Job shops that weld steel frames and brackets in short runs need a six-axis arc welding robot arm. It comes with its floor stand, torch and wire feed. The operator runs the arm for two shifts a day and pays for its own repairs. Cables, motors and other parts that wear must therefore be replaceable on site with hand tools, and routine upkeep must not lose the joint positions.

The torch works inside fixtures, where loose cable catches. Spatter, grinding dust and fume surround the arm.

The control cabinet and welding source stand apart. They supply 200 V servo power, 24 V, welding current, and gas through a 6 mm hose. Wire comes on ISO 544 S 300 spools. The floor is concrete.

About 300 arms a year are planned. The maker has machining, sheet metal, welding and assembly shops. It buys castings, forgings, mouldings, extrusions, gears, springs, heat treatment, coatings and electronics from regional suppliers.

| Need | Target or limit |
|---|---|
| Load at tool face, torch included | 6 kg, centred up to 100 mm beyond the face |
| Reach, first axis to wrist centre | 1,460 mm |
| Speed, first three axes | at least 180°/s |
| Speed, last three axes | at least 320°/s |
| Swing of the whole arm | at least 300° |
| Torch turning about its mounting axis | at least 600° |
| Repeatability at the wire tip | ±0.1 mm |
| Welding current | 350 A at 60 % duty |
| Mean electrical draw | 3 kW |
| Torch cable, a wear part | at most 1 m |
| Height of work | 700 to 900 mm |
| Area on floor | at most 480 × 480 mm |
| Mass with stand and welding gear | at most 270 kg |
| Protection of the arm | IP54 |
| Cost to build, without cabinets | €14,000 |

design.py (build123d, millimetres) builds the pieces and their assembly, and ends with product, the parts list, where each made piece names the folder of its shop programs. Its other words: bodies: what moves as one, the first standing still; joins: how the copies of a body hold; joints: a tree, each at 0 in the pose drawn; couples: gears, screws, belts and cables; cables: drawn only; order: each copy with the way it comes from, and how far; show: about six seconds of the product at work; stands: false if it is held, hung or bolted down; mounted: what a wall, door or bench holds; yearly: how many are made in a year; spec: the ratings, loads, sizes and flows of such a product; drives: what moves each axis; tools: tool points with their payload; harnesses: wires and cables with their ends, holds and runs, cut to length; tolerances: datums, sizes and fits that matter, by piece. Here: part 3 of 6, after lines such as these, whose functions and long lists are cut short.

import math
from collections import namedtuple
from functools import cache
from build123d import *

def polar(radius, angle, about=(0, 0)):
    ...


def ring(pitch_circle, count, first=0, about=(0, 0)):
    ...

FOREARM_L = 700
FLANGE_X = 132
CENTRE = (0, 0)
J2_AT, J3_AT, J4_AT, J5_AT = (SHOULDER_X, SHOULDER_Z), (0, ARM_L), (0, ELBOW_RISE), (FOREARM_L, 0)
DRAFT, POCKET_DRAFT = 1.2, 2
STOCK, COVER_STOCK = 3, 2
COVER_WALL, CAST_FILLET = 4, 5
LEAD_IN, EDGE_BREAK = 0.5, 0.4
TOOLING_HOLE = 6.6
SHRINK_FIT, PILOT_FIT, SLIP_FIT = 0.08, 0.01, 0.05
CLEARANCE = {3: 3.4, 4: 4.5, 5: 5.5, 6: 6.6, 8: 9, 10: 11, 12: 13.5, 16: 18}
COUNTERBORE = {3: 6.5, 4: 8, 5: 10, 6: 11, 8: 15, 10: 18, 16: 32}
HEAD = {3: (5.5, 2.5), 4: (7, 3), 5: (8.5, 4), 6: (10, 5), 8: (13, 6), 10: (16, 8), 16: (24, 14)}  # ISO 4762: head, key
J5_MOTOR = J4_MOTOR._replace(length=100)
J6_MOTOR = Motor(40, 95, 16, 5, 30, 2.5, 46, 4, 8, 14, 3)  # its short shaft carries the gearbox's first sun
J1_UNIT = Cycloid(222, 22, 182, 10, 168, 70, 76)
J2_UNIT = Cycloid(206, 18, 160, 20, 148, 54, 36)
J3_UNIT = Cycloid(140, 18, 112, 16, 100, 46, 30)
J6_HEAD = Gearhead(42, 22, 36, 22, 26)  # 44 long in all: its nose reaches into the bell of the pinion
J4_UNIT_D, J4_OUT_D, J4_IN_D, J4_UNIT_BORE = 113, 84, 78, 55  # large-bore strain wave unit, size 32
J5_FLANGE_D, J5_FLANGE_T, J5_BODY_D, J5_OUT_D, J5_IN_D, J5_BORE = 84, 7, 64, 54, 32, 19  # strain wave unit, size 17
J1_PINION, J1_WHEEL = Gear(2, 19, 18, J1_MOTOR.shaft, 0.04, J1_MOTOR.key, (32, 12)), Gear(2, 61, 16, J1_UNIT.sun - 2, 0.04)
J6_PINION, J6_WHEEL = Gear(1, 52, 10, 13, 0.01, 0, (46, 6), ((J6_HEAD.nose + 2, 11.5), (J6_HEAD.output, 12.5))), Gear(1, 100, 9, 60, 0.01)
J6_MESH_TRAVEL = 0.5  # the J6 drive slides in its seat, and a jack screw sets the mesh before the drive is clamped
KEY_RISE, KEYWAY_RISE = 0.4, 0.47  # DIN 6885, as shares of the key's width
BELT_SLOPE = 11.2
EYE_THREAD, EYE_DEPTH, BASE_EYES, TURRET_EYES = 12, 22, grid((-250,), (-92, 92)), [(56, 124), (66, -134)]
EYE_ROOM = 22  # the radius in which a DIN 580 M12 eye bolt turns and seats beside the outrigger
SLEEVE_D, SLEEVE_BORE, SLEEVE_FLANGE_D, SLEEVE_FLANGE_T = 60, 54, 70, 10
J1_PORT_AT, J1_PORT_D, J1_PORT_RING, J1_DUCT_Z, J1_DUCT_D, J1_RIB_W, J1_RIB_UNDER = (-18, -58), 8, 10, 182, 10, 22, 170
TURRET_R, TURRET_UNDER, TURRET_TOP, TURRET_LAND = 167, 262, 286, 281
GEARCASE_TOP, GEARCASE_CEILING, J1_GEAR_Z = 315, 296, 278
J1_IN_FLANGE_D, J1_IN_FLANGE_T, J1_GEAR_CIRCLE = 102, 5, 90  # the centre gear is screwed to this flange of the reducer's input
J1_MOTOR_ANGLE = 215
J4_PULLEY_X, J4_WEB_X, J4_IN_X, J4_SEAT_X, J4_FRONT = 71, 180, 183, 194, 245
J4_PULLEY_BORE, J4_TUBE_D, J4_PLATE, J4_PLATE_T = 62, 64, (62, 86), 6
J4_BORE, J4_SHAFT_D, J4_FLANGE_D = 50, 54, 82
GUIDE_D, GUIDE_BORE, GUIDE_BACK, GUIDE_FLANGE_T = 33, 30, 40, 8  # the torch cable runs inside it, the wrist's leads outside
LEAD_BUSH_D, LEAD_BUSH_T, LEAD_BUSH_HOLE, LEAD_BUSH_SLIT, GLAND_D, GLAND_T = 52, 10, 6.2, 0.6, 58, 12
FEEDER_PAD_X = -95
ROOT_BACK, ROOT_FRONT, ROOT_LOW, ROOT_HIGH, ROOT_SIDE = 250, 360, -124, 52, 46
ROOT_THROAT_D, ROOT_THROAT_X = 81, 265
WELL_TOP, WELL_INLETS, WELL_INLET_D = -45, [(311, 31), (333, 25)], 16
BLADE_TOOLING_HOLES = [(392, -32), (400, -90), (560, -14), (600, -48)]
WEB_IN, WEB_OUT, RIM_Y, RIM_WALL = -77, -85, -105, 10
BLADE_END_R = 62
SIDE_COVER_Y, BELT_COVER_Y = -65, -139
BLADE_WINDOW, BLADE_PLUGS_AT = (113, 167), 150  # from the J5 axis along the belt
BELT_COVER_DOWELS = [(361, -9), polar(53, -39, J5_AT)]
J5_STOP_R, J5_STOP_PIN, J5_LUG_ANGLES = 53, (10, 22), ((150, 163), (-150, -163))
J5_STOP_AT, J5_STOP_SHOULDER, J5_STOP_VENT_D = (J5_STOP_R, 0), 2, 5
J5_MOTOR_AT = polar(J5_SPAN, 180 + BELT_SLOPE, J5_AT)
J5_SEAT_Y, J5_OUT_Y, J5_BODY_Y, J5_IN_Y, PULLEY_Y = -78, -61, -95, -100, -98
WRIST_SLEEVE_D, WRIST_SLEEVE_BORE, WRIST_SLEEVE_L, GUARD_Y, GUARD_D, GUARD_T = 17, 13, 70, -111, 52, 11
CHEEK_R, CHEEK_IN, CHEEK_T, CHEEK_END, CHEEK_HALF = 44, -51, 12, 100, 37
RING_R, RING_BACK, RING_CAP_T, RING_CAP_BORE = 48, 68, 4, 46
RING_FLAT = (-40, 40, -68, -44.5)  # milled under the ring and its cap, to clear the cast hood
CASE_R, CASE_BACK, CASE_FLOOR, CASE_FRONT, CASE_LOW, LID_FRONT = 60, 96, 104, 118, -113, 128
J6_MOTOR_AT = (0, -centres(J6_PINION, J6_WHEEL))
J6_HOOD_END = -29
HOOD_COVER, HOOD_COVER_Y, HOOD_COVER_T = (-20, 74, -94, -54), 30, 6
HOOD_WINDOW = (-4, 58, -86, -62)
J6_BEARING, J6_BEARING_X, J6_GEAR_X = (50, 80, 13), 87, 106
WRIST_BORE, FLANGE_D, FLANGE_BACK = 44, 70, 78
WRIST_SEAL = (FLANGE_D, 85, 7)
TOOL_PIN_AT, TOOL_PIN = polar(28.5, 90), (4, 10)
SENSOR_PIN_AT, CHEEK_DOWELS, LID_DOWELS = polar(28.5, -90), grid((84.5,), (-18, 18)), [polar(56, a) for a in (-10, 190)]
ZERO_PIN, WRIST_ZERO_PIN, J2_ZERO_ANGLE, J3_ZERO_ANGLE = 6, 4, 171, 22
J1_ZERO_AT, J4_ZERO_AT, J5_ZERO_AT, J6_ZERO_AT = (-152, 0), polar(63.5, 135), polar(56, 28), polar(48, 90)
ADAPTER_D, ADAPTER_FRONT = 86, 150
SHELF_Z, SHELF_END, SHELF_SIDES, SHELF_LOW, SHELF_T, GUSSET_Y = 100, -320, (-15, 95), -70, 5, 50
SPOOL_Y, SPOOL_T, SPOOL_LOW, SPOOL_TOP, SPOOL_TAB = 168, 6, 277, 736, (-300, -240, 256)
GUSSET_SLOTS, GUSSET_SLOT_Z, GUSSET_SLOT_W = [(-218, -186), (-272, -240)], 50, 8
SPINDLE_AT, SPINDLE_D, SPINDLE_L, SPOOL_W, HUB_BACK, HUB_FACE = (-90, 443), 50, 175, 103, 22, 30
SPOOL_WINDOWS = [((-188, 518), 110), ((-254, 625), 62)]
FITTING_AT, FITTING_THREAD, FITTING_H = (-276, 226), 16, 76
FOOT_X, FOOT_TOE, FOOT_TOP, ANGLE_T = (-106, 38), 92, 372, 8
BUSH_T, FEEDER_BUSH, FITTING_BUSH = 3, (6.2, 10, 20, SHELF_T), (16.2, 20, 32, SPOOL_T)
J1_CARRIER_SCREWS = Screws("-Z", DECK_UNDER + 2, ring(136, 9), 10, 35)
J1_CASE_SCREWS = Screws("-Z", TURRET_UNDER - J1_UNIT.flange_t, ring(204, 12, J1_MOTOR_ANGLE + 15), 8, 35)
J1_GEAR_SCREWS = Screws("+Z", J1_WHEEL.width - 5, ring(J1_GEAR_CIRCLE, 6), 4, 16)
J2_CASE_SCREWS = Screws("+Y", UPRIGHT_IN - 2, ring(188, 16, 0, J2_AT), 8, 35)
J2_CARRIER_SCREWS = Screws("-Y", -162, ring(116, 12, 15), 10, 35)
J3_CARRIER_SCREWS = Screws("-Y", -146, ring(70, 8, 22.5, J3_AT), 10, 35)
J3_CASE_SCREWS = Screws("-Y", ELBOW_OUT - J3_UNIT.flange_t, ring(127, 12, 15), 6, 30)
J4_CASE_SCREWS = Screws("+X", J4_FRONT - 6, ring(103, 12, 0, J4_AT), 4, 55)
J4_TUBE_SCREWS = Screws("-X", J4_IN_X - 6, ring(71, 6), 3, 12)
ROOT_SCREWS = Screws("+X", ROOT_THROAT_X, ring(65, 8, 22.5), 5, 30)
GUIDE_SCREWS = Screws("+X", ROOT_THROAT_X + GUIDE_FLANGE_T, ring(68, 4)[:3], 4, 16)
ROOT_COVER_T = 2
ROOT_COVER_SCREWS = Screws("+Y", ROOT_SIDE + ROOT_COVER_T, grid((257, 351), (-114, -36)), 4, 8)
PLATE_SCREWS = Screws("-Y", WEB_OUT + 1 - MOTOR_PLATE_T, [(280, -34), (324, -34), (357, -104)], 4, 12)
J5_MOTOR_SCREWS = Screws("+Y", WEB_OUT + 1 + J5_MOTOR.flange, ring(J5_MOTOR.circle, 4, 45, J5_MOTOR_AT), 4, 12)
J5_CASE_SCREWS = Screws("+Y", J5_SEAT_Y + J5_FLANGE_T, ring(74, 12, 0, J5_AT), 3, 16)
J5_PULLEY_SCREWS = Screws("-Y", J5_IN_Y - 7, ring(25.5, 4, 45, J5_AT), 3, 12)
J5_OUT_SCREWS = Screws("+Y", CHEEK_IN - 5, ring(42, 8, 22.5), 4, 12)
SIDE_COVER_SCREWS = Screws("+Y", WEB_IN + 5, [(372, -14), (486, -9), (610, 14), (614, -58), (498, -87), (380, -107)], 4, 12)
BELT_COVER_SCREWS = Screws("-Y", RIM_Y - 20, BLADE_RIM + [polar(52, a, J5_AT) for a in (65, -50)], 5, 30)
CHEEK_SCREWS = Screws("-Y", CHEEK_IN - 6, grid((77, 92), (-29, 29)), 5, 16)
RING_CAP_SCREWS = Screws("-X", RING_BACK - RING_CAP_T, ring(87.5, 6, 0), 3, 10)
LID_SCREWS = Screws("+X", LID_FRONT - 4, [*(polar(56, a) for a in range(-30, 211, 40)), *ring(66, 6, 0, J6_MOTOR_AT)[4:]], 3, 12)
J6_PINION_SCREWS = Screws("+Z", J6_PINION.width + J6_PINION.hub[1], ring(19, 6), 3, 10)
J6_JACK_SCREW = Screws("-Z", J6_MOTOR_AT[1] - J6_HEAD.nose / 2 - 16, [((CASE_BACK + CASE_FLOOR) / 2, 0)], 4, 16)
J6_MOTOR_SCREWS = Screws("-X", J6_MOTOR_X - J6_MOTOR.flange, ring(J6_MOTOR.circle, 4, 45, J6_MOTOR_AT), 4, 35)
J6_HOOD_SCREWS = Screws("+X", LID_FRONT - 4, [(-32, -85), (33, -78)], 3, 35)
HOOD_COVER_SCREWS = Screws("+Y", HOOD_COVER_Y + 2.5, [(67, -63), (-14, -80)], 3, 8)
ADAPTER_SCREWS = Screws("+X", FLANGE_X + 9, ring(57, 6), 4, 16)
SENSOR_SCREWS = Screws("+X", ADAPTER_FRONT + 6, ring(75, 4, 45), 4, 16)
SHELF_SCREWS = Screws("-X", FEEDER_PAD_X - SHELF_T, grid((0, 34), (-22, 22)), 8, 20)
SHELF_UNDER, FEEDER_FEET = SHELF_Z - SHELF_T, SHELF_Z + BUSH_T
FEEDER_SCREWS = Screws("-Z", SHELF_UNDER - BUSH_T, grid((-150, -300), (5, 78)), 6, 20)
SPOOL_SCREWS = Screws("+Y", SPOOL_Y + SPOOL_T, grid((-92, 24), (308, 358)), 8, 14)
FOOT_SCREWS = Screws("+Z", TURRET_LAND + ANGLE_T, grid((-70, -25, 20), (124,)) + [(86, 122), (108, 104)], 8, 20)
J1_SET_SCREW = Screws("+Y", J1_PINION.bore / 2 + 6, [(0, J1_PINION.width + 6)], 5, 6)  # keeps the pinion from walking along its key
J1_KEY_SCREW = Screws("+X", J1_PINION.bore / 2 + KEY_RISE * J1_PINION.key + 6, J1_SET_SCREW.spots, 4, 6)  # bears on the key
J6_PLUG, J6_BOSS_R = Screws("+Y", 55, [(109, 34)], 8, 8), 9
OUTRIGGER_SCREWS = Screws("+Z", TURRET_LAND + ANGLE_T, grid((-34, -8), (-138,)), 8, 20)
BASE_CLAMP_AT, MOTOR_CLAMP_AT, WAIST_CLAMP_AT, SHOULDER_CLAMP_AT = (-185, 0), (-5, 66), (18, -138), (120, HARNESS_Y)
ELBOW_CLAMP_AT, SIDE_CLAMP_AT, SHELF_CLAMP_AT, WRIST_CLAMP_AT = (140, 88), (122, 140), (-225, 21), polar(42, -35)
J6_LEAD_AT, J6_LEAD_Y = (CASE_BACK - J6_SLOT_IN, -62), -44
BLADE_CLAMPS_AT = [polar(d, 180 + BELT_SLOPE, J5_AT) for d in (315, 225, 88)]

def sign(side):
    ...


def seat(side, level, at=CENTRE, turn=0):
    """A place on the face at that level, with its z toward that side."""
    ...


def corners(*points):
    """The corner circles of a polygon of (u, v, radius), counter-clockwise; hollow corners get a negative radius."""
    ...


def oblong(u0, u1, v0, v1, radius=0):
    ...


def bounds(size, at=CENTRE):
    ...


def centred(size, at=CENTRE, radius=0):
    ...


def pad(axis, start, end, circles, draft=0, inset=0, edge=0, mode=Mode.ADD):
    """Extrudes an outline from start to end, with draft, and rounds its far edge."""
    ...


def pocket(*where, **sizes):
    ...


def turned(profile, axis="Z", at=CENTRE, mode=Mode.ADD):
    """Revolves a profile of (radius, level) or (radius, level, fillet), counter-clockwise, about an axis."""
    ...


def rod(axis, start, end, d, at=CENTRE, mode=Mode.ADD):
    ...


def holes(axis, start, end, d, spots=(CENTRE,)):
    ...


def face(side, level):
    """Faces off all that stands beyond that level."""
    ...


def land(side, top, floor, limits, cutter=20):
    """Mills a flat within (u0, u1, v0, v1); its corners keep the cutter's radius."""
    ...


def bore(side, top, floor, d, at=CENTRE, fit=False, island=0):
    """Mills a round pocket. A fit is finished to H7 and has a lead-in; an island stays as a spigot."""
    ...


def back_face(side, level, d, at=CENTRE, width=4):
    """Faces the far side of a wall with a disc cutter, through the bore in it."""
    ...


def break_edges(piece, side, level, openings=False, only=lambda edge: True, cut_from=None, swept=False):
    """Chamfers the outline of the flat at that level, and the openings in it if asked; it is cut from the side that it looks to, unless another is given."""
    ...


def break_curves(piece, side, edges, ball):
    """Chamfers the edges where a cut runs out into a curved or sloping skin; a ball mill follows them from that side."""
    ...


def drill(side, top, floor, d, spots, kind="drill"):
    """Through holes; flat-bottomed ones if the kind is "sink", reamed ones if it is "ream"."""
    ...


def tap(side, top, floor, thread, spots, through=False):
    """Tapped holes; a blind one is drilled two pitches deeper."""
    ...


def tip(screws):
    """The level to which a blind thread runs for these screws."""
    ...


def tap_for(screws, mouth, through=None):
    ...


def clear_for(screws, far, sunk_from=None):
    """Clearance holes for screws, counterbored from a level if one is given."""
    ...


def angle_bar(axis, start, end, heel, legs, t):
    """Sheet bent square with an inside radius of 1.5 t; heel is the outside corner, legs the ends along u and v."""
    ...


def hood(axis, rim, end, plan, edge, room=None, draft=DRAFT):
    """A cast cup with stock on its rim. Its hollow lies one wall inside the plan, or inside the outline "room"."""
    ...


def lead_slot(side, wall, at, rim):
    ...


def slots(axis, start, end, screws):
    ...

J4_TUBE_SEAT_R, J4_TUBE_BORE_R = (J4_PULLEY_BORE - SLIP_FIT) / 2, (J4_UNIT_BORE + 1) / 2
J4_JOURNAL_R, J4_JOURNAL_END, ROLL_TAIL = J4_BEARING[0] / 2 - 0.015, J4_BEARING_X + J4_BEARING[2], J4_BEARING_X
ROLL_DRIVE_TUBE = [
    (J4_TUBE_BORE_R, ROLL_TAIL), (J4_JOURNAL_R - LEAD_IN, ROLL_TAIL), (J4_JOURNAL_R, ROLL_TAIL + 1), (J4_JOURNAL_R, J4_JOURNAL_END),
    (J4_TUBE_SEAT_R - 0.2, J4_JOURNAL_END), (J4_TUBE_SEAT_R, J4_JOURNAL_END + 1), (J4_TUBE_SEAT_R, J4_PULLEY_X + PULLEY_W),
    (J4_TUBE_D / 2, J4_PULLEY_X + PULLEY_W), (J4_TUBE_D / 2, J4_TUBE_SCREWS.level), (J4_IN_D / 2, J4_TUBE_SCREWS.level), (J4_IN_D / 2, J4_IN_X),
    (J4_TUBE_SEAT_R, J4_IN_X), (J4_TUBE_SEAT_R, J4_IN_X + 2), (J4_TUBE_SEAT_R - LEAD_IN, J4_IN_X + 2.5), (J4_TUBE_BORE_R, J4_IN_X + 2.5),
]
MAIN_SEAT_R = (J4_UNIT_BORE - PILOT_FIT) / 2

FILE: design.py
ROLL_SHAFT = [
    (J4_BORE / 2, ROLL_TAIL, 1.5), (J4_SHAFT_D / 2, ROLL_TAIL), (J4_SHAFT_D / 2, J4_FRONT - 9), (MAIN_SEAT_R, J4_FRONT - 7), (MAIN_SEAT_R, J4_FRONT),
    (J4_FLANGE_D / 2 - 0.02, J4_FRONT), (J4_FLANGE_D / 2 - 0.02, ROOT_BACK + 2.5), (J4_FLANGE_D / 2 - LEAD_IN, ROOT_BACK + 3), (J4_BORE / 2, ROOT_BACK + 3, LEAD_IN),
]
GUIDE_FRONT, GUIDE_FLANGE_R = GUIDE_SCREWS.level, ROOT_THROAT_D / 2 - 1
CABLE_GUIDE = [
    (GUIDE_BORE / 2, GUIDE_BACK + 2), (GUIDE_BORE / 2 + LEAD_IN, GUIDE_BACK), (GUIDE_D / 2 - LEAD_IN, GUIDE_BACK), (GUIDE_D / 2, GUIDE_BACK + 2), (GUIDE_D / 2, ROOT_THROAT_X),
    (GUIDE_FLANGE_R, ROOT_THROAT_X), (GUIDE_FLANGE_R, GUIDE_FRONT), (GUIDE_BORE / 2 + 1.4, GUIDE_FRONT), (GUIDE_BORE / 2, GUIDE_FRONT - 6),
]


def make_roll_drive_tube():
    with BuildPart() as tube:
        turned(ROLL_DRIVE_TUBE, "X")
        drill("+X", J4_IN_X, J4_TUBE_SCREWS.level, CLEARANCE[3], J4_TUBE_SCREWS.spots)
    return tube.part


def make_cable_guide():
    with BuildPart() as guide:
        turned(CABLE_GUIDE, "X")
        land("+X", GUIDE_FRONT, ROOT_THROAT_X - 0.5, (-22, 22, -60, -GUIDE_D / 2 - 0.2))  # the leads pass through this notch
        drill("+X", GUIDE_FRONT, ROOT_THROAT_X, 10, [(y, z) for y, z in ROOT_SCREWS.spots if z > -GUIDE_D / 2])
        clear_for(GUIDE_SCREWS, ROOT_THROAT_X)
    return guide.part


def roll_shaft_blank():
    with BuildPart() as shaft:
        turned(ROLL_SHAFT, "X")
    return shaft.part


def make_roll_shaft():
    with BuildPart() as shaft:
        add(roll_shaft_blank())
        drill("+X", ROOT_BACK + 3, J4_FRONT, CLEARANCE[5], ROOT_SCREWS.spots)
    return shaft.part


# ================================================================ forearm
BLADE_BELLY, BLADE_BACK = (375, 176, 300), (478, 330, -328)
BLADE = [(ROOT_BACK + 15, ROOT_LOW + 20, 20), BLADE_BELLY, (*J5_AT, BLADE_END_R), BLADE_BACK, (ROOT_BACK + 15, -20, 20)]
ROOT = corners((ROOT_BACK - 4.5, ROOT_LOW, 9), (ROOT_FRONT + 2, ROOT_LOW, 11), (ROOT_FRONT + 2, -24, 9), (288, ROOT_HIGH + 2, 9), (ROOT_BACK - 4.5, ROOT_HIGH + 2, 9))
MOTOR_WELL = oblong(265, 351, -114, WELL_TOP, 8)
PLATE_SEAT = (267, 372, -113, -24)
SIDE_COVER = [(ROOT_FRONT + 19, ROOT_LOW + 17, 16), (376, 176, 298.9), (616, -57, 16), (614, 12, 16), (478, 330, -329), (ROOT_FRONT + 19, -16, 16)]
SWAGE, SWAGE_H, SWAGE_DRAFT = [(412, -60, 32), (530, -43, 22)], 2.5, 65


@cache
def forearm_skin():
    with BuildPart() as skin:
        rim = RIM_Y - COVER_STOCK
        pad("Y", WEB_IN, rim, BLADE, POCKET_DRAFT)
        pocket("Y", rim, WEB_OUT, BLADE, POCKET_DRAFT, inset=RIM_WALL - 2, edge=3)
        pad("Y", WEB_IN, rim, oblong(ROOT_BACK, ROOT_BACK + 7, ROOT_LOW + 12, -12, 2), POCKET_DRAFT)
        for at in BELT_COVER_SCREWS.spots + BELT_COVER_DOWELS:
            pad("Y", WEB_OUT + 1, rim, [(*at, 6.5)], POCKET_DRAFT)
        for at in SIDE_COVER_SCREWS.spots:
            pad("Y", WEB_OUT + 1, WEB_OUT - 6, [(*at, 6)], POCKET_DRAFT, edge=2)
        pad("Y", WEB_OUT + 1, J5_BODY_Y + 3, [(*J5_AT, 43)], POCKET_DRAFT)
        pad("Y", WEB_IN, J5_SEAT_Y + COVER_STOCK, [(*J5_AT, J5_FLANGE_D / 2)], POCKET_DRAFT)
        pad("Y", WEB_OUT + 1, WEB_OUT + 1 - COVER_STOCK, oblong(*PLATE_SEAT, 6), POCKET_DRAFT, inset=0.5)
        pad("Y", WEB_IN, ROOT_SIDE + COVER_STOCK, ROOT, DRAFT)
        pocket("X", ROOT_BACK - 10, ROOT_FRONT, corners((ROOT_SIDE + 3, -14, 0), (70, -14, 0), (70, 70, 0), (-20, 70, 0), (-20, ROOT_HIGH + 1, 0), (ROOT_SIDE, ROOT_HIGH - 4, 42)))
        pocket("Y", WEB_OUT - 1, WEB_IN, [(*polar(d, 180 + BELT_SLOPE, J5_AT), 16) for d in BLADE_WINDOW], POCKET_DRAFT)
        for ends in J5_LUG_ANGLES:
            pad("Y", WEB_IN, CHEEK_IN - CHEEK_T - 3, [(*polar(J5_STOP_R, a, J5_AT), 7) for a in ends], POCKET_DRAFT, edge=2)
    return skin.part


@cache
def forearm_core():
    with BuildPart() as core:
        step, r = ROOT_THROAT_X + COVER_STOCK, ROOT_THROAT_D / 2
        turned([(0, ROOT_BACK - 10), (24, ROOT_BACK - 10), (24, step), (r, step), (r, ROOT_FRONT + 10), (0, ROOT_FRONT + 10)], "X")
        for at in WELL_INLETS:
            rod("Z", -10, -60, WELL_INLET_D, at)
        pad("Y", WEB_IN, ROOT_SIDE + COVER_STOCK, ROOT, DRAFT, mode=Mode.INTERSECT)
        tail_print = pad("Y", WEB_IN, 30, oblong(ROOT_BACK - 45, ROOT_BACK + 5, -30, 30, 6), POCKET_DRAFT, mode=Mode.PRIVATE)
        add(tail_print - forearm_skin())
        pad("Y", WEB_OUT, ROOT_SIDE + COVER_STOCK, MOTOR_WELL)
        pad("Y", ROOT_SIDE + COVER_STOCK, ROOT_SIDE + 30, MOTOR_WELL, 5)
        pad("Y", WEB_OUT, WEB_OUT - 30, MOTOR_WELL, 10)
    return core.part


def make_forearm():
    with BuildPart() as forearm:
        add(forearm_skin())
        add(forearm_core(), mode=Mode.SUBTRACT)
        drill("-Y", WEB_OUT, WEB_IN, TOOLING_HOLE, BLADE_TOOLING_HOLES)
        face("-Y", RIM_Y)
        land("-Y", WEB_OUT - 3, WEB_OUT + 1, PLATE_SEAT, 10)
        tap_for(BELT_COVER_SCREWS, RIM_Y)
        drill("-Y", RIM_Y, RIM_Y + 9, 5, BELT_COVER_DOWELS, "ream")
        tap_for(PLATE_SCREWS, WEB_OUT + 1)
        tap("-Y", WEB_OUT, WEB_IN, 4, BLADE_CLAMPS_AT, through=True)
        face("+Y", ROOT_SIDE)
        tap_for(ROOT_COVER_SCREWS, ROOT_SIDE)
        bore("+Y", WEB_IN + 2, J5_SEAT_Y, J5_FLANGE_D + 2, J5_AT)
        bore("+Y", J5_SEAT_Y, J5_BODY_Y + 2, J5_BODY_D, J5_AT, fit=True)
        tap_for(J5_CASE_SCREWS, J5_SEAT_Y)
        tap_for(SIDE_COVER_SCREWS, WEB_IN)
        drill("+Y", WEB_IN, WEB_IN - 8, WRIST_ZERO_PIN, [(FOREARM_L + J5_ZERO_AT[0], J5_ZERO_AT[1])], "ream")
        face("-X", ROOT_BACK)
        bore("-X", ROOT_BACK, ROOT_BACK + 3, J4_FLANGE_D, fit=True)
        bore("-X", ROOT_BACK + 3, ROOT_THROAT_X + 3, LEAD_BUSH_D)
        drill("-X", ROOT_BACK + 3, ROOT_THROAT_X, CLEARANCE[5], ROOT_SCREWS.spots)
        back_face("-X", ROOT_THROAT_X, ROOT_THROAT_D - 1)
        tap("-X", ROOT_BACK + 3, ROOT_THROAT_X, GUIDE_SCREWS.thread, GUIDE_SCREWS.spots, through=True)
        drill("-X", ROOT_BACK, ROOT_BACK + 52, ZERO_PIN, [J4_ZERO_AT], "ream")
        break_edges(forearm, "-Y", RIM_Y)
        break_edges(forearm, "+Y", ROOT_SIDE, only=lambda edge: edge.center().Z < 20)
    return forearm.part

def bossed_cover(plan, rim, end, edge, draft, screws, boss=9, dowels=()):
    start, ceiling = rim - sign(screws.side) * COVER_STOCK, end - sign(screws.side) * COVER_WALL
    with BuildPart() as hollow:
        pad("Y", start, ceiling, plan, draft, inset=COVER_WALL, edge=edge - COVER_WALL)
        for at in (*screws.spots, *dowels):
            pocket("Y", end, start, [(*at, boss)], POCKET_DRAFT)
    with BuildPart() as skin:
        pad("Y", start, end, plan, draft, edge=edge)
        add(hollow.part, mode=Mode.SUBTRACT)
    return skin.part


@cache
def side_cover_skin():
    with BuildPart() as skin:
        add(bossed_cover(SIDE_COVER, WEB_IN, SIDE_COVER_Y, 10, 10, SIDE_COVER_SCREWS))
        pad("Y", SIDE_COVER_Y, SIDE_COVER_Y + SWAGE_H, SWAGE, SWAGE_DRAFT, edge=6)
        pocket("Y", SIDE_COVER_Y - COVER_WALL, SIDE_COVER_Y - COVER_WALL + SWAGE_H, SWAGE, SWAGE_DRAFT, inset=1.5)
    return skin.part


def make_side_cover():
    with BuildPart() as cover:
        add(side_cover_skin())
        face("-Y", WEB_IN)
        drill("+Y", SIDE_COVER_Y + 1, SIDE_COVER_SCREWS.level, 11, SIDE_COVER_SCREWS.spots, "sink")
        clear_for(SIDE_COVER_SCREWS, WEB_IN)
    return cover.part


@cache
def belt_cover_skin():
    plan = [(x + 2, z, r) if x < ROOT_FRONT else (x, z, r) for x, z, r in BLADE]
    return bossed_cover([(x, z, r - 1) for x, z, r in plan], RIM_Y, BELT_COVER_Y, 15, 3, BELT_COVER_SCREWS, 9, BELT_COVER_DOWELS)


def make_belt_cover():
    with BuildPart() as cover:
        add(belt_cover_skin())
        face("+Y", RIM_Y)
        break_edges(cover, "+Y", RIM_Y)
        drill("-Y", BELT_COVER_Y - 1, BELT_COVER_SCREWS.level, COUNTERBORE[BELT_COVER_SCREWS.thread], BELT_COVER_SCREWS.spots, "sink")
        break_curves(cover, "-Y", cover.edges(Select.NEW), 4)
        clear_for(BELT_COVER_SCREWS, RIM_Y)
        drill("-Y", BELT_COVER_Y, RIM_Y + 0.5, 5, BELT_COVER_DOWELS, "ream")
    return cover.part


def make_root_cover():
    with BuildPart() as cover:
        pad("Y", ROOT_SIDE, ROOT_SIDE + ROOT_COVER_T, oblong(ROOT_BACK + 1, ROOT_FRONT - 2, ROOT_LOW + 3, -28, 6))
        holes("Y", ROOT_SIDE, ROOT_SIDE + ROOT_COVER_T, CLEARANCE[4], ROOT_COVER_SCREWS.spots)
    return cover.part


def motor_plate_blank():
    with BuildPart() as plate:
        inner, outer = WEB_OUT + 1, PLATE_SCREWS.level
        pad("Y", inner, outer, corners((271, -111, 4), (368, -111, 4), (368, -96, 4), (335, -96, 4), (335, -27, 4), (271, -27, 4)))
        holes("Y", inner, outer, J5_MOTOR.spigot - 2, [J5_MOTOR_AT])
        slots("Y", inner, outer, PLATE_SCREWS)
    return plate.part


def make_motor_plate():
    with BuildPart() as plate:
        add(motor_plate_blank())
        bore("+Y", WEB_OUT + 1, PLATE_SCREWS.level - 0.5, J5_MOTOR.spigot, J5_MOTOR_AT, fit=True)
        tap_for(J5_MOTOR_SCREWS, WEB_OUT + 1, through=PLATE_SCREWS.level)
    return plate.part


def round_blank(profile, axis="Z"):
    with BuildPart() as blank:
        turned(profile, axis)
    return blank.part


def keyway(bore_d, key, length):
    pocket("Z", 0, length, oblong(0, bore_d / 2 + KEYWAY_RISE * key, -key / 2, key / 2))


# ================================================================ wrist
CASE_PLAN = [(0, 0, CASE_R), (*J6_MOTOR_AT, J6_MOTOR_AT[1] - CASE_LOW)]
J6_HOOD = [(-15, -90, 16), (15.5, -87, 19), (22.5, -59, 12), (-32, -59, 12)]
J6_HOOD_ROOM = [J6_HOOD[0], (14, -90, 16), (18, -59, 12), J6_HOOD[3]]  # as cast, it clears the drive by 2.5 or more


def cheek_blank():
    with BuildPart() as cheek:
        pad("Y", CHEEK_IN, CHEEK_IN - CHEEK_T, [(0, 0, CHEEK_R), (CHEEK_END - 4, 4 - CHEEK_HALF, 4), (CHEEK_END - 4, CHEEK_HALF - 4, 4)])
    return cheek.part


def make_wrist_cheek():
    with BuildPart() as cheek:
        add(cheek_blank())
        bore("-Y", CHEEK_IN - CHEEK_T, J5_OUT_Y, J5_OUT_D, fit=True)
        bore("-Y", J5_OUT_Y, CHEEK_IN + 0.5, WRIST_SLEEVE_D, fit=True)
        clear_for(CHEEK_SCREWS, CHEEK_IN, CHEEK_IN - CHEEK_T)
        bore("-Y", CHEEK_IN - CHEEK_T, CHEEK_IN - J5_STOP_SHOULDER, J5_STOP_PIN[0], J5_STOP_AT, fit=True)
        drill("-Y", CHEEK_IN - J5_STOP_SHOULDER, CHEEK_IN + 0.5, J5_STOP_VENT_D, [J5_STOP_AT])
        for d, spots in ((5, CHEEK_DOWELS), (WRIST_ZERO_PIN, [J5_ZERO_AT])):
            drill("-Y", CHEEK_IN - CHEEK_T, CHEEK_IN + 0.5, d, spots, "ream")
        clear_for(J5_OUT_SCREWS, J5_OUT_Y, CHEEK_IN)
        tap("+Y", CHEEK_IN, CHEEK_IN - 8, 4, [WRIST_CLAMP_AT])
    return cheek.part


@cache
def wrist_housing_skin():
    with BuildPart() as boss:
        (x, z), front = J6_PLUG.spots[0], CASE_FRONT + COVER_STOCK
        pad("Y", 36, J6_PLUG.level + 2, [(x, z, J6_BOSS_R), (front + 2, z, J6_BOSS_R + 1)])
        pad("X", front, CASE_BACK, oblong(30, J6_PLUG.level + 1.5, 0, CASE_R, 2), DRAFT, mode=Mode.INTERSECT)
    with BuildPart() as skin:
        pad("X", CASE_FRONT + COVER_STOCK, CASE_BACK - COVER_STOCK, CASE_PLAN, DRAFT, edge=2)
        pad("X", CASE_BACK, RING_BACK - COVER_STOCK, [(0, 0, RING_R + 0.4), (CHEEK_IN + 2, CHEEK_HALF - 4, 5), (CHEEK_IN + 2, 4 - CHEEK_HALF, 5)], DRAFT)
        pad("X", CASE_FRONT + COVER_STOCK, CASE_BACK - 1, oblong(CHEEK_IN - 4, -20, -CHEEK_HALF - 2, CHEEK_HALF + 2, 5), DRAFT)
        add(boss.part)
        pocket("X", RING_BACK - COVER_STOCK, CASE_FRONT + COVER_STOCK, [(0, 0, 35)], POCKET_DRAFT)
    return skin.part


def make_wrist_housing():
    with BuildPart() as housing:
        add(wrist_housing_skin())
        face("+X", CASE_FRONT)
        bore("+X", CASE_FRONT, CASE_FLOOR, 105)
        bore("+X", CASE_FRONT, CASE_FLOOR, 57, J6_MOTOR_AT)
        bore("+X", CASE_FLOOR, J6_BEARING_X + J6_BEARING[2] - 1, 72)
        drill("+X", CASE_FRONT, CASE_FRONT - 7, 3, LID_DOWELS, "ream")
        drill("+X", CASE_FRONT, CASE_BACK - COVER_STOCK, CLEARANCE[3], J6_HOOD_SCREWS.spots)
        tap_for(LID_SCREWS, CASE_FRONT)
        face("-X", RING_BACK)
        land("-X", RING_BACK, CASE_BACK - STOCK, RING_FLAT)
        land("-X", CASE_BACK - STOCK, CASE_BACK, (-62, 62, CASE_LOW - 12, RING_FLAT[3]))
        bore("-X", RING_BACK, J6_BEARING_X + J6_BEARING[2], J6_BEARING[1], fit=True)
        for at in ring(J6_MESH_TRAVEL, 2, 90, J6_MOTOR_AT):
            bore("-X", CASE_BACK, CASE_FLOOR + 1, J6_HEAD.nose, at, fit=True)
        tap_for(J6_MOTOR_SCREWS, CASE_BACK, through=CASE_FLOOR)
        tap_for(J6_JACK_SCREW, CASE_LOW, through=J6_MOTOR_AT[1] - J6_HEAD.nose / 2)
        tap_for(RING_CAP_SCREWS, RING_BACK)
        land("-Y", -CASE_R - 1, CHEEK_IN, (RING_BACK - 12, CHEEK_END + 1, -52, 52))
        tap_for(CHEEK_SCREWS, CHEEK_IN)
        drill("-Y", CHEEK_IN, CHEEK_IN + 9, 5, CHEEK_DOWELS, "ream")
        drill("+Y", J6_PLUG.level + 2, J6_PLUG.level, COUNTERBORE[6], J6_PLUG.spots, "sink")
        tap_for(J6_PLUG, J6_PLUG.level, through=35)
    return housing.part


@cache
def wrist_lid_skin():
    with BuildPart() as skin:
        pad("X", CASE_FRONT - COVER_STOCK, LID_FRONT, CASE_PLAN, DRAFT, inset=-0.5, edge=3)
        pocket("X", LID_FRONT, CASE_FRONT - COVER_STOCK, [(0, 0, 34)], POCKET_DRAFT)
    return skin.part


def make_wrist_lid():
    with BuildPart() as lid:
        add(wrist_lid_skin())
        face("-X", CASE_FRONT)
        bore("-X", CASE_FRONT, LID_FRONT - 2.5, J6_PINION.hub[0] + 4, J6_MOTOR_AT)
        bore("+X", LID_FRONT, LID_FRONT - WRIST_SEAL[2], WRIST_SEAL[1], fit=True)
        bore("+X", LID_FRONT - WRIST_SEAL[2], CASE_FRONT - 0.5, FLANGE_D + 4)
        drill("+X", LID_FRONT, LID_SCREWS.level, 6, LID_SCREWS.spots + J6_HOOD_SCREWS.spots, "sink")
        clear_for(LID_SCREWS, CASE_FRONT)
        clear_for(J6_HOOD_SCREWS, CASE_FRONT)
        drill("+X", LID_FRONT, CASE_FRONT - 0.5, 3, LID_DOWELS, "ream")
        drill("+X", LID_FRONT, LID_FRONT - 6, WRIST_ZERO_PIN, [J6_ZERO_AT], "ream")
    return lid.part


@cache
def twist_motor_hood_skin():
    with BuildPart() as skin:
        hood("X", CASE_BACK, J6_HOOD_END, J6_HOOD, 8, J6_HOOD_ROOM)
        for at in J6_HOOD_SCREWS.spots:
            pad("X", CASE_BACK + COVER_STOCK, CASE_BACK - 17, [(*at, 5)], DRAFT, edge=2)
    return skin.part


def make_twist_motor_hood():
    with BuildPart() as cover:
        add(twist_motor_hood_skin())
        face("+X", CASE_BACK)
        tap_for(J6_HOOD_SCREWS, CASE_BACK)
        lead_slot("-Y", J6_LEAD_Y, J6_LEAD_AT, CASE_BACK)
        land("+Y", HOOD_COVER_Y + 5, HOOD_COVER_Y, (J6_HOOD_END - 10, HOOD_COVER[1] + 3, HOOD_COVER[2] - 18, HOOD_COVER[3] + 18))
        land("+Y", HOOD_COVER_Y, HOOD_COVER_Y - 8, HOOD_WINDOW, 10)
        tap_for(HOOD_COVER_SCREWS, HOOD_COVER_Y, through=HOOD_COVER_Y - 7)
    return cover.part


@cache
def twist_hood_cover_skin():
    with BuildPart() as skin:
        pad("Y", HOOD_COVER_Y - COVER_STOCK, HOOD_COVER_Y + HOOD_COVER_T, oblong(*HOOD_COVER, 9), 20, edge=3)
    return skin.part


def make_twist_hood_cover():
    with BuildPart() as cover:
        add(twist_hood_cover_skin())
        face("-Y", HOOD_COVER_Y)
        for x, z in HOOD_COVER_SCREWS.spots:  # a notch at each end takes a screw's head
            land("+Y", HOOD_COVER_Y + HOOD_COVER_T, HOOD_COVER_SCREWS.level, bounds((16, 7), (x + math.copysign(4.5, x), z)), 6)
        clear_for(HOOD_COVER_SCREWS, HOOD_COVER_Y)
    return cover.part


RING_CAP_X = RING_BACK - RING_CAP_T
RING_CAP = [
    (RING_CAP_BORE / 2, RING_CAP_X), (RING_R - 1, RING_CAP_X), (RING_R, RING_CAP_X + 1), (RING_R, RING_BACK - 0.2), (J6_BEARING[1] / 2 - 0.03, RING_BACK - 0.2),
    (J6_BEARING[1] / 2 - 0.03, J6_BEARING_X - LEAD_IN), (J6_BEARING[1] / 2 - LEAD_IN, J6_BEARING_X), (35, J6_BEARING_X), (35, RING_BACK + 6), (RING_CAP_BORE / 2, RING_BACK + 6),
]
J6_SHOULDER_X, J6_COLLAR_X = J6_BEARING_X + J6_BEARING[2], J6_GEAR_X + J6_WHEEL.width
FLANGE_SEATS = J6_BEARING[0] / 2, (J6_WHEEL.bore + SHRINK_FIT) / 2, FLANGE_D / 2
TOOL_FLANGE = [
    (WRIST_BORE / 2, FLANGE_BACK), (24.2, FLANGE_BACK), (J6_BEARING[0] / 2, FLANGE_BACK + 0.8), (J6_BEARING[0] / 2, J6_SHOULDER_X), (29.5, J6_SHOULDER_X),
    (FLANGE_SEATS[1], J6_SHOULDER_X + 2), (FLANGE_SEATS[1], J6_COLLAR_X), (FLANGE_D / 2, J6_COLLAR_X),
    (FLANGE_D / 2, FLANGE_X - 1), (FLANGE_D / 2 - LEAD_IN, FLANGE_X), (WRIST_BORE / 2, FLANGE_X),
]
TORCH_ADAPTER = [
    (WRIST_BORE / 2, FLANGE_X), (FLANGE_D / 2 + 0.05, FLANGE_X), (FLANGE_D / 2 + 0.05, FLANGE_X - 3), (ADAPTER_D / 2, FLANGE_X - 3),
    (ADAPTER_D / 2, ADAPTER_FRONT - 1), (ADAPTER_D / 2 - 1, ADAPTER_FRONT), (WRIST_BORE / 2, ADAPTER_FRONT),
]


def make_bearing_cap():
    with BuildPart() as cap:
        turned(RING_CAP, "X")
        land("-X", RING_CAP_X, RING_BACK + 0.5, RING_FLAT)
        clear_for(RING_CAP_SCREWS, RING_BACK)
    return cap.part


def make_tool_flange():
    with BuildPart() as flange:
        turned(TOOL_FLANGE, "X")
        tap_for(ADAPTER_SCREWS, FLANGE_X)
        drill("+X", FLANGE_X, FLANGE_X - 6, TOOL_PIN[0], [TOOL_PIN_AT], "ream")
    return flange.part


def make_torch_adapter():
    with BuildPart() as adapter:
        turned(TORCH_ADAPTER, "X")
        clear_for(ADAPTER_SCREWS, FLANGE_X, ADAPTER_FRONT)
        tap_for(SENSOR_SCREWS, ADAPTER_FRONT)
        drill("+X", ADAPTER_FRONT, FLANGE_X - 0.5, TOOL_PIN[0], [TOOL_PIN_AT], "ream")
        drill("+X", ADAPTER_FRONT, ADAPTER_FRONT - 6, TOOL_PIN[0], [SENSOR_PIN_AT], "ream")
    return adapter.part


# ================================================================ gears
def make_gear(gear):
    """A 20 degree involute spur gear with a tooth on +x."""
    pitch_r = gear.module * gear.teeth / 2
    base_r, root_r, tip_r = pitch_r * math.cos(math.radians(20)), pitch_r - 1.25 * gear.module, pitch_r + gear.module

    def half_tooth(r):
        at_pitch, here = math.radians(20), math.acos(min(base_r / r, 1))
        return math.degrees((math.pi * gear.module / 2 - gear.backlash) / (2 * pitch_r) + math.tan(at_pitch) - at_pitch - math.tan(here) + here)

    flank = (max(base_r, root_r), pitch_r, tip_r)
    with BuildPart() as wheel:
        with BuildSketch():
            edges = []
            for k in range(gear.teeth):
                middle, following = 360 * k / gear.teeth, 360 * (k + 1) / gear.teeth
                rising, falling = ([polar(r, middle + s * half_tooth(r)) for r in flank] for s in (-1, 1))
                root = [polar(root_r, middle + half_tooth(root_r)), polar(root_r, following - half_tooth(root_r))]
                if base_r > root_r:
                    root = [falling[0], *root, polar(base_r, following - half_tooth(base_r))]
                edges += [Edge.make_three_point_arc(*rising), Edge.make_line(rising[2], falling[2]), Edge.make_three_point_arc(*falling[::-1])]
                edges += [Edge.make_line(a, b) for a, b in zip(root, root[1:])]
            add(Face(Wire(edges)))
        extrude(amount=gear.width)
        if gear.hub:
            rod("Z", gear.width, gear_length(gear), gear.hub[0])
        holes("Z", 0, gear_length(gear), gear_bore(gear))
        chamfer([e for e in wheel.edges().filter_by(GeomType.CIRCLE) if e.is_closed and e.radius < gear.bore / 2 + 0.1], LEAD_IN)
        for d, depth in gear.bell:
            holes("Z", 0, depth, d)
    return wheel.part


def gear_length(gear):
    return gear.width + (gear.hub[1] if gear.hub else 0)


def gear_bore(gear):
    """A keyed gear slides onto its motor's shaft by hand: its bore is ground to the top of H7."""
    return gear.bore + (2 * PILOT_FIT if gear.key else 0)


def make_waist_pinion():
    with BuildPart() as pinion:
        add(make_gear(J1_PINION))
        keyway(J1_PINION.bore, J1_PINION.key, gear_length(J1_PINION))
        for screw in (J1_SET_SCREW, J1_KEY_SCREW):
            tap_for(screw, J1_PINION.hub[0] / 2, through=J1_PINION.bore / 2 - 1)
    return pinion.part


def make_waist_gear():
    with BuildPart() as wheel:
        add(make_gear(J1_WHEEL))
        clear_for(J1_GEAR_SCREWS, 0, J1_WHEEL.width)
    return wheel.part


def make_twist_pinion():
    with BuildPart() as pinion:
        add(make_gear(J6_PINION))
        clear_for(J6_PINION_SCREWS, J6_PINION.bell[-1][1])
    return pinion.part


def make_twist_gear():
    return make_gear(J6_WHEEL)


# ================================================================ brackets
SPOOL_BEND_Z = SPOOL_TOP - 20
SPOOL_OUTLINE = corners(
    (-106, SPOOL_LOW, 4), (44, SPOOL_LOW, 4), (44, 434, 50), (-140, 556, 300), (SPOOL_TAB[1], 665, 90), (SPOOL_TAB[1], SPOOL_BEND_Z, 0),
    (SPOOL_TAB[0], SPOOL_BEND_Z, 0), (SPOOL_TAB[0], 585, 200), (-222, 428, 120), (-106, 362, 60),
)


def spool_bracket_blank():
    with BuildPart() as bracket:
        near = SPOOL_Y + SPOOL_T
        pad("Y", SPOOL_Y, near, SPOOL_OUTLINE)
        angle_bar("X", *SPOOL_TAB[:2], (SPOOL_Y, SPOOL_TOP), (SPOOL_TAB[2], SPOOL_BEND_Z), SPOOL_T)
        for at, d in [*SPOOL_WINDOWS, (SPINDLE_AT, 16.5)]:
            holes("Y", SPOOL_Y, near, d, [at])
        holes("Y", SPOOL_Y, near, CLEARANCE[8], SPOOL_SCREWS.spots)
        holes("Z", SPOOL_TOP - SPOOL_T, SPOOL_TOP, FITTING_BUSH[1] + 0.3, [FITTING_AT])
    return bracket.part


def make_spool_bracket():
    with BuildPart() as bracket:
        add(spool_bracket_blank())
        for side, level in (("+Y", SPOOL_Y + SPOOL_T), ("-Y", SPOOL_Y)):
            break_edges(bracket, side, level, openings=True, only=lambda edge: edge.center().Z < SPOOL_BEND_Z and not (edge.is_closed and edge.radius < 10), cut_from="+Y")
        break_edges(bracket, "+Y", SPOOL_TAB[2])
    return bracket.part


def spool_foot_blank():
    with BuildPart() as foot:
        angle_bar("X", *FOOT_X, (SPOOL_Y, TURRET_LAND), (FOOT_TOE, FOOT_TOP), ANGLE_T)
        middle, toe = FOOT_SCREWS.spots[-2:]
        pad("Z", TURRET_LAND, FOOT_SCREWS.level, [(FOOT_X[1] - 10, 124, 16), (*toe, 11), (*middle, 15)])
        holes("Z", TURRET_LAND, FOOT_SCREWS.level, CLEARANCE[8], FOOT_SCREWS.spots)
        holes("Z", TURRET_LAND, FOOT_SCREWS.level, CLEARANCE[EYE_THREAD], TURRET_EYES[:1])
    return foot.part


def make_spool_foot():
    with BuildPart() as foot:
        add(spool_foot_blank())
        tap_for(SPOOL_SCREWS, SPOOL_Y, through=SPOOL_Y - ANGLE_T)
    return foot.part


def outrigger_blank():
    with BuildPart() as arm:
        heel, shoulder, waist = ((*at, 16) for at in (OUTRIGGER_SCREWS.spots[0], SHOULDER_CLAMP_AT, WAIST_CLAMP_AT))
        pad("Z", TURRET_LAND, OUTRIGGER_SCREWS.level, [heel, shoulder, (*TURRET_EYES[1], -EYE_ROOM), waist])
        holes("Z", TURRET_LAND, OUTRIGGER_SCREWS.level, CLEARANCE[8], OUTRIGGER_SCREWS.spots)
    return arm.part


def make_cable_outrigger():
    with BuildPart() as arm:
        add(outrigger_blank())
        tap("+Z", OUTRIGGER_SCREWS.level, TURRET_LAND, 8, [SHOULDER_CLAMP_AT, WAIST_CLAMP_AT], through=True)
    return arm.part


def shelf_blank():
    with BuildPart() as shelf:
        angle_bar("Y", *SHELF_SIDES, (FEEDER_PAD_X, SHELF_Z), (SHELF_END, SHELF_LOW), SHELF_T)
        holes("X", FEEDER_PAD_X, SHELF_SCREWS.level, CLEARANCE[8], SHELF_SCREWS.spots)
        holes("Z", SHELF_Z, SHELF_UNDER, FEEDER_BUSH[1] + 0.3, FEEDER_SCREWS.spots)
    return shelf.part


def make_feeder_shelf():
    with BuildPart() as shelf:
        add(shelf_blank())
        tap("+Z", SHELF_Z, SHELF_UNDER, 5, [SHELF_CLAMP_AT], through=True)
    return shelf.part


def make_shelf_gusset():
    with BuildPart() as gusset:
        x, z = SHELF_SCREWS.level, SHELF_UNDER
        pad("Y", GUSSET_Y, GUSSET_Y + SHELF_T, corners((x, -10, 0), (x, z - 12, 0), (x - 12, z, 0), (SHELF_END + 4, z, 0), (SHELF_END + 4, 36, 8), (-170, 26, 60)))
        for ends in GUSSET_SLOTS:
            pocket("Y", GUSSET_Y, GUSSET_Y + SHELF_T, [(end, GUSSET_SLOT_Z, GUSSET_SLOT_W / 2) for end in ends])
    return gusset.part


# ================================================================ bought drives; a motor's flange face is z = 0 and its shaft points to +z
def keyed_shaft(d, length, key, start, mode=Mode.ADD):
    rod("Z", start, length, d, mode=mode)
    pad("Z", max(6, length - 1.7 * d), length, oblong(0, d / 2 + KEY_RISE * key, -key / 2, key / 2), mode=mode)


def make_motor_case(motor, axis=None):
    half, back = motor.square / 2, motor.cap - motor.length
    screws = ring(motor.circle, 4, 45)
    with BuildPart() as case:
        with BuildSketch():
            Rectangle(motor.square, motor.square)
            Circle(motor.circle / 2 + 1.15 * motor.screw, mode=Mode.INTERSECT)
        extrude(amount=back)
        for u, v in screws:
            reach = HEAD[motor.screw][0] / 2 + 1
            pocket("Z", -motor.flange, back, centred((half, half), (u + math.copysign(half / 2 - reach, u), v + math.copysign(half / 2 - reach, v)), reach))
        turned([(0, -motor.length), (half - 5, -motor.length, motor.cap / 4), (half - 2, back - 6), (half - 0.5, back - 6), (half - 0.5, back), (0, back)])
        rod("Z", 0, motor.spigot_l, motor.spigot - SLIP_FIT)
        holes("Z", 0, -motor.flange, CLEARANCE[motor.screw], screws)
        holes("Z", motor.spigot_l, back, motor.shaft)
        holes("Z", -2 * motor.flange, 0.7 * back, 0.55 * motor.square + 1)
        for kind, place in HEADERS.get(axis, {}).values():
            wide, high, deep = PLUG_SIZES[kind]
            with Locations(seat(*place)):
                Box(wide + 2.6, high + 2.6, deep + 6, align=(Align.CENTER, Align.CENTER, Align.MAX))
                Box(wide + 0.6, high + 0.6, 2 * deep + 1, mode=Mode.SUBTRACT)
    return case.part


def make_motor_rotor(motor):
    back = motor.cap - motor.length
    with BuildPart() as rotor:
        keyed_shaft(motor.shaft, motor.shaft_l, motor.key, back)
        rod("Z", -2 * motor.flange - 1, 0.7 * back + 1, 0.55 * motor.square)
    return rotor.part


def about(screws, centre, flip=1):
    """The places of a screw pattern as a unit on that centre has them."""
    return [(u - centre[0], flip * (v - centre[1])) for u, v in screws.spots]


# A cycloidal reducer's flange seats on z = 0; its carrier looks to +z.
CYCLOID_HOLES = {
    J1_UNIT: (about(J1_CASE_SCREWS, CENTRE, -1), CLEARANCE[8] + 1, about(J1_CARRIER_SCREWS, CENTRE, -1)),
    J2_UNIT: (about(J2_CASE_SCREWS, J2_AT), 8, about(J2_CARRIER_SCREWS, CENTRE)),
    J3_UNIT: (about(J3_CASE_SCREWS, CENTRE), CLEARANCE[6], about(J3_CARRIER_SCREWS, J3_AT)),
}
CARRIER_THREAD_L, SUN_BEARING = 23, (10, 20)
J1_GEAR_TURN = J1_MOTOR_ANGLE + 180 / J1_WHEEL.teeth  # a gap between two teeth looks to the pinion
J1_IN_FLANGE = TURRET_UNDER - J1_GEAR_Z, TURRET_UNDER - J1_GEAR_Z + J1_IN_FLANGE_T
J1_IN_HOLES = ring(J1_GEAR_CIRCLE, len(J1_GEAR_SCREWS.spots), -J1_GEAR_TURN)


def carrier_profile(unit):
    r, end = (unit.carrier - SLIP_FIT) / 2, unit.length
    return [(r, -unit.spigot_l), (r, 0), (r + 2, 0), (r + 2, end - 16), (r, end - 16), (r, end)]


def make_cycloid_case(unit):
    with BuildPart() as case:
        rod("Z", -unit.spigot_l, unit.length - 5, unit.body - SLIP_FIT)
        rod("Z", 0, unit.flange_t, unit.flange)
        turned([(0, -unit.spigot_l), *carrier_profile(unit), (0, unit.length)], mode=Mode.SUBTRACT)
        spots, d, _ = CYCLOID_HOLES[unit]
        holes("Z", 0, unit.flange_t, d, spots)
    return case.part


def make_cycloid_carrier(unit):
    with BuildPart() as carrier:
        through = SLEEVE_D / 2 + 0.5 if unit == J1_UNIT else 0
        turned([(unit.sun / 2, -unit.spigot_l), *carrier_profile(unit), (through, unit.length), (through, 30), (unit.sun / 2, 30)])
        holes("Z", *SUN_BEARING, unit.sun + 8)
        holes("Z", 0, unit.length, 6)
        if unit == J1_UNIT:
            holes("Z", -unit.spigot_l, unit.length, J1_PORT_D, [(J1_PORT_AT[0], -J1_PORT_AT[1])])
        holes("Z", unit.length, unit.length - CARRIER_THREAD_L, 10, CYCLOID_HOLES[unit][2])
    return carrier.part

def make_cycloid_input(unit, motor=None, motor_z=0):
    with BuildPart() as sun:
        rod("Z", -unit.spigot_l - 4, 30, unit.sun)
        rod("Z", *SUN_BEARING, unit.sun + 8)
        if motor:
            rod("Z", -unit.spigot_l - 4, motor_z + motor.shaft_l, motor.shaft + 0.02, mode=Mode.SUBTRACT)
            pocket("Z", -unit.spigot_l - 4, motor_z + motor.shaft_l, oblong(0, motor.shaft / 2 + KEYWAY_RISE * motor.key, -motor.key / 2, motor.key / 2))
        else:
            top, pilot = J1_IN_FLANGE[0] - J1_WHEEL.width / 2, J1_WHEEL.bore / 2 - PILOT_FIT
            turned([(0, top), (pilot - LEAD_IN, top), (pilot, top + LEAD_IN), (pilot, 0), (0, 0)])
            rod("Z", *J1_IN_FLANGE, J1_IN_FLANGE_D)
            holes("Z", *J1_IN_FLANGE, J1_GEAR_SCREWS.thread, J1_IN_HOLES)
            holes("Z", top, 30, SLEEVE_D + 3)
    return sun.part


J6_SUN_END = J6_MOTOR.shaft_l + 2.5 - J6_HEAD.length


def make_gearhead_housing():
    with BuildPart() as housing:
        pad("Z", 0, -J6_HEAD.length, centred((J6_HEAD.square, J6_HEAD.square), radius=4))
        rod("Z", 0, J6_HEAD.nose_l - 2, J6_HEAD.nose - SLIP_FIT)
        holes("Z", J6_HEAD.nose_l, J6_SUN_END, J6_HEAD.output)
        holes("Z", J6_SUN_END, -J6_HEAD.length, J6_MOTOR.shaft + 12)
        holes("Z", -J6_HEAD.length, J6_MOTOR.spigot_l + 0.5 - J6_HEAD.length, J6_MOTOR.spigot)
        holes("Z", 0, -J6_HEAD.length, CLEARANCE[J6_MOTOR.screw], ring(J6_MOTOR.circle, 4, 45))
    return housing.part


def make_gearhead_output():
    with BuildPart() as output:
        rod("Z", J6_SUN_END, J6_HEAD.nose_l, J6_HEAD.output - 2 * PILOT_FIT)
        holes("Z", J6_HEAD.nose_l, J6_HEAD.nose_l - 8, J6_PINION_SCREWS.thread, J6_PINION_SCREWS.spots)
    return output.part


def make_gearhead_input():
    with BuildPart() as sun:
        rod("Z", J6_MOTOR.spigot_l + 1, J6_MOTOR.shaft_l + 2, J6_MOTOR.shaft + 12)
        rod("Z", 0, J6_MOTOR.shaft_l, J6_MOTOR.shaft + 0.02, mode=Mode.SUBTRACT)
        keyway(J6_MOTOR.shaft, J6_MOTOR.key, J6_MOTOR.shaft_l)
    return sun.part


J4_OUT_BACK = J4_FRONT - 17


def make_roll_reducer_housing():
    with BuildPart() as housing:
        rod("X", J4_SEAT_X, J4_FRONT - 1, J4_UNIT_D - SLIP_FIT)
        rod("X", J4_IN_X + 4, J4_SEAT_X, J4_IN_D + 10)
        holes("X", J4_IN_X, J4_OUT_BACK, J4_IN_D)
        holes("X", J4_OUT_BACK, J4_FRONT, J4_OUT_D)
        holes("X", J4_SEAT_X, J4_FRONT, CLEARANCE[4], about(J4_CASE_SCREWS, J4_AT))
        holes("X", J4_CASE_SCREWS.level, J4_FRONT, COUNTERBORE[4], about(J4_CASE_SCREWS, J4_AT))
    return housing.part


def make_roll_reducer_output():
    with BuildPart() as output:
        rod("X", J4_OUT_BACK, J4_FRONT, J4_OUT_D - SLIP_FIT)
        holes("X", J4_OUT_BACK, J4_FRONT, J4_UNIT_BORE)
        holes("X", J4_FRONT, tip(ROOT_SCREWS), ROOT_SCREWS.thread, ROOT_SCREWS.spots)
    return output.part


def make_roll_wave_generator():
    with BuildPart() as shaft:
        rod("X", J4_IN_X, J4_OUT_BACK, J4_IN_D - SLIP_FIT)
        holes("X", J4_IN_X, J4_OUT_BACK, 2 * J4_TUBE_BORE_R)
        holes("X", J4_IN_X, J4_IN_X + 3, J4_PULLEY_BORE)
        holes("X", J4_IN_X, tip(J4_TUBE_SCREWS), J4_TUBE_SCREWS.thread, J4_TUBE_SCREWS.spots)
    return shaft.part


def make_bend_reducer_housing():
    with BuildPart() as housing:
        rod("Y", J5_OUT_Y - 3, J5_BODY_Y, J5_BODY_D - SLIP_FIT)
        rod("Y", J5_CASE_SCREWS.level, J5_SEAT_Y, J5_FLANGE_D)
        holes("Y", J5_OUT_Y, J5_SEAT_Y, J5_OUT_D)
        holes("Y", J5_SEAT_Y, J5_BODY_Y, J5_IN_D)
        holes("Y", J5_CASE_SCREWS.level, J5_SEAT_Y, CLEARANCE[3], about(J5_CASE_SCREWS, J5_AT))
    return housing.part


def make_bend_reducer_output():
    with BuildPart() as output:
        rod("Y", J5_OUT_Y, J5_SEAT_Y, J5_OUT_D - SLIP_FIT)
        holes("Y", J5_OUT_Y, J5_SEAT_Y, 24)
        holes("Y", J5_OUT_Y, tip(J5_OUT_SCREWS), 4, J5_OUT_SCREWS.spots)
    return output.part


def make_bend_wave_generator():
    with BuildPart() as shaft:
        turned([(J5_BORE / 2, J5_IN_Y), (J5_IN_D / 2, J5_IN_Y), (J5_IN_D / 2, J5_SEAT_Y), (12, J5_SEAT_Y), (12, J5_OUT_Y - 2), (J5_BORE / 2, J5_OUT_Y - 2)], "Y")
        holes("Y", J5_IN_Y, tip(J5_PULLEY_SCREWS), 3, about(J5_PULLEY_SCREWS, J5_AT))
    return shaft.part
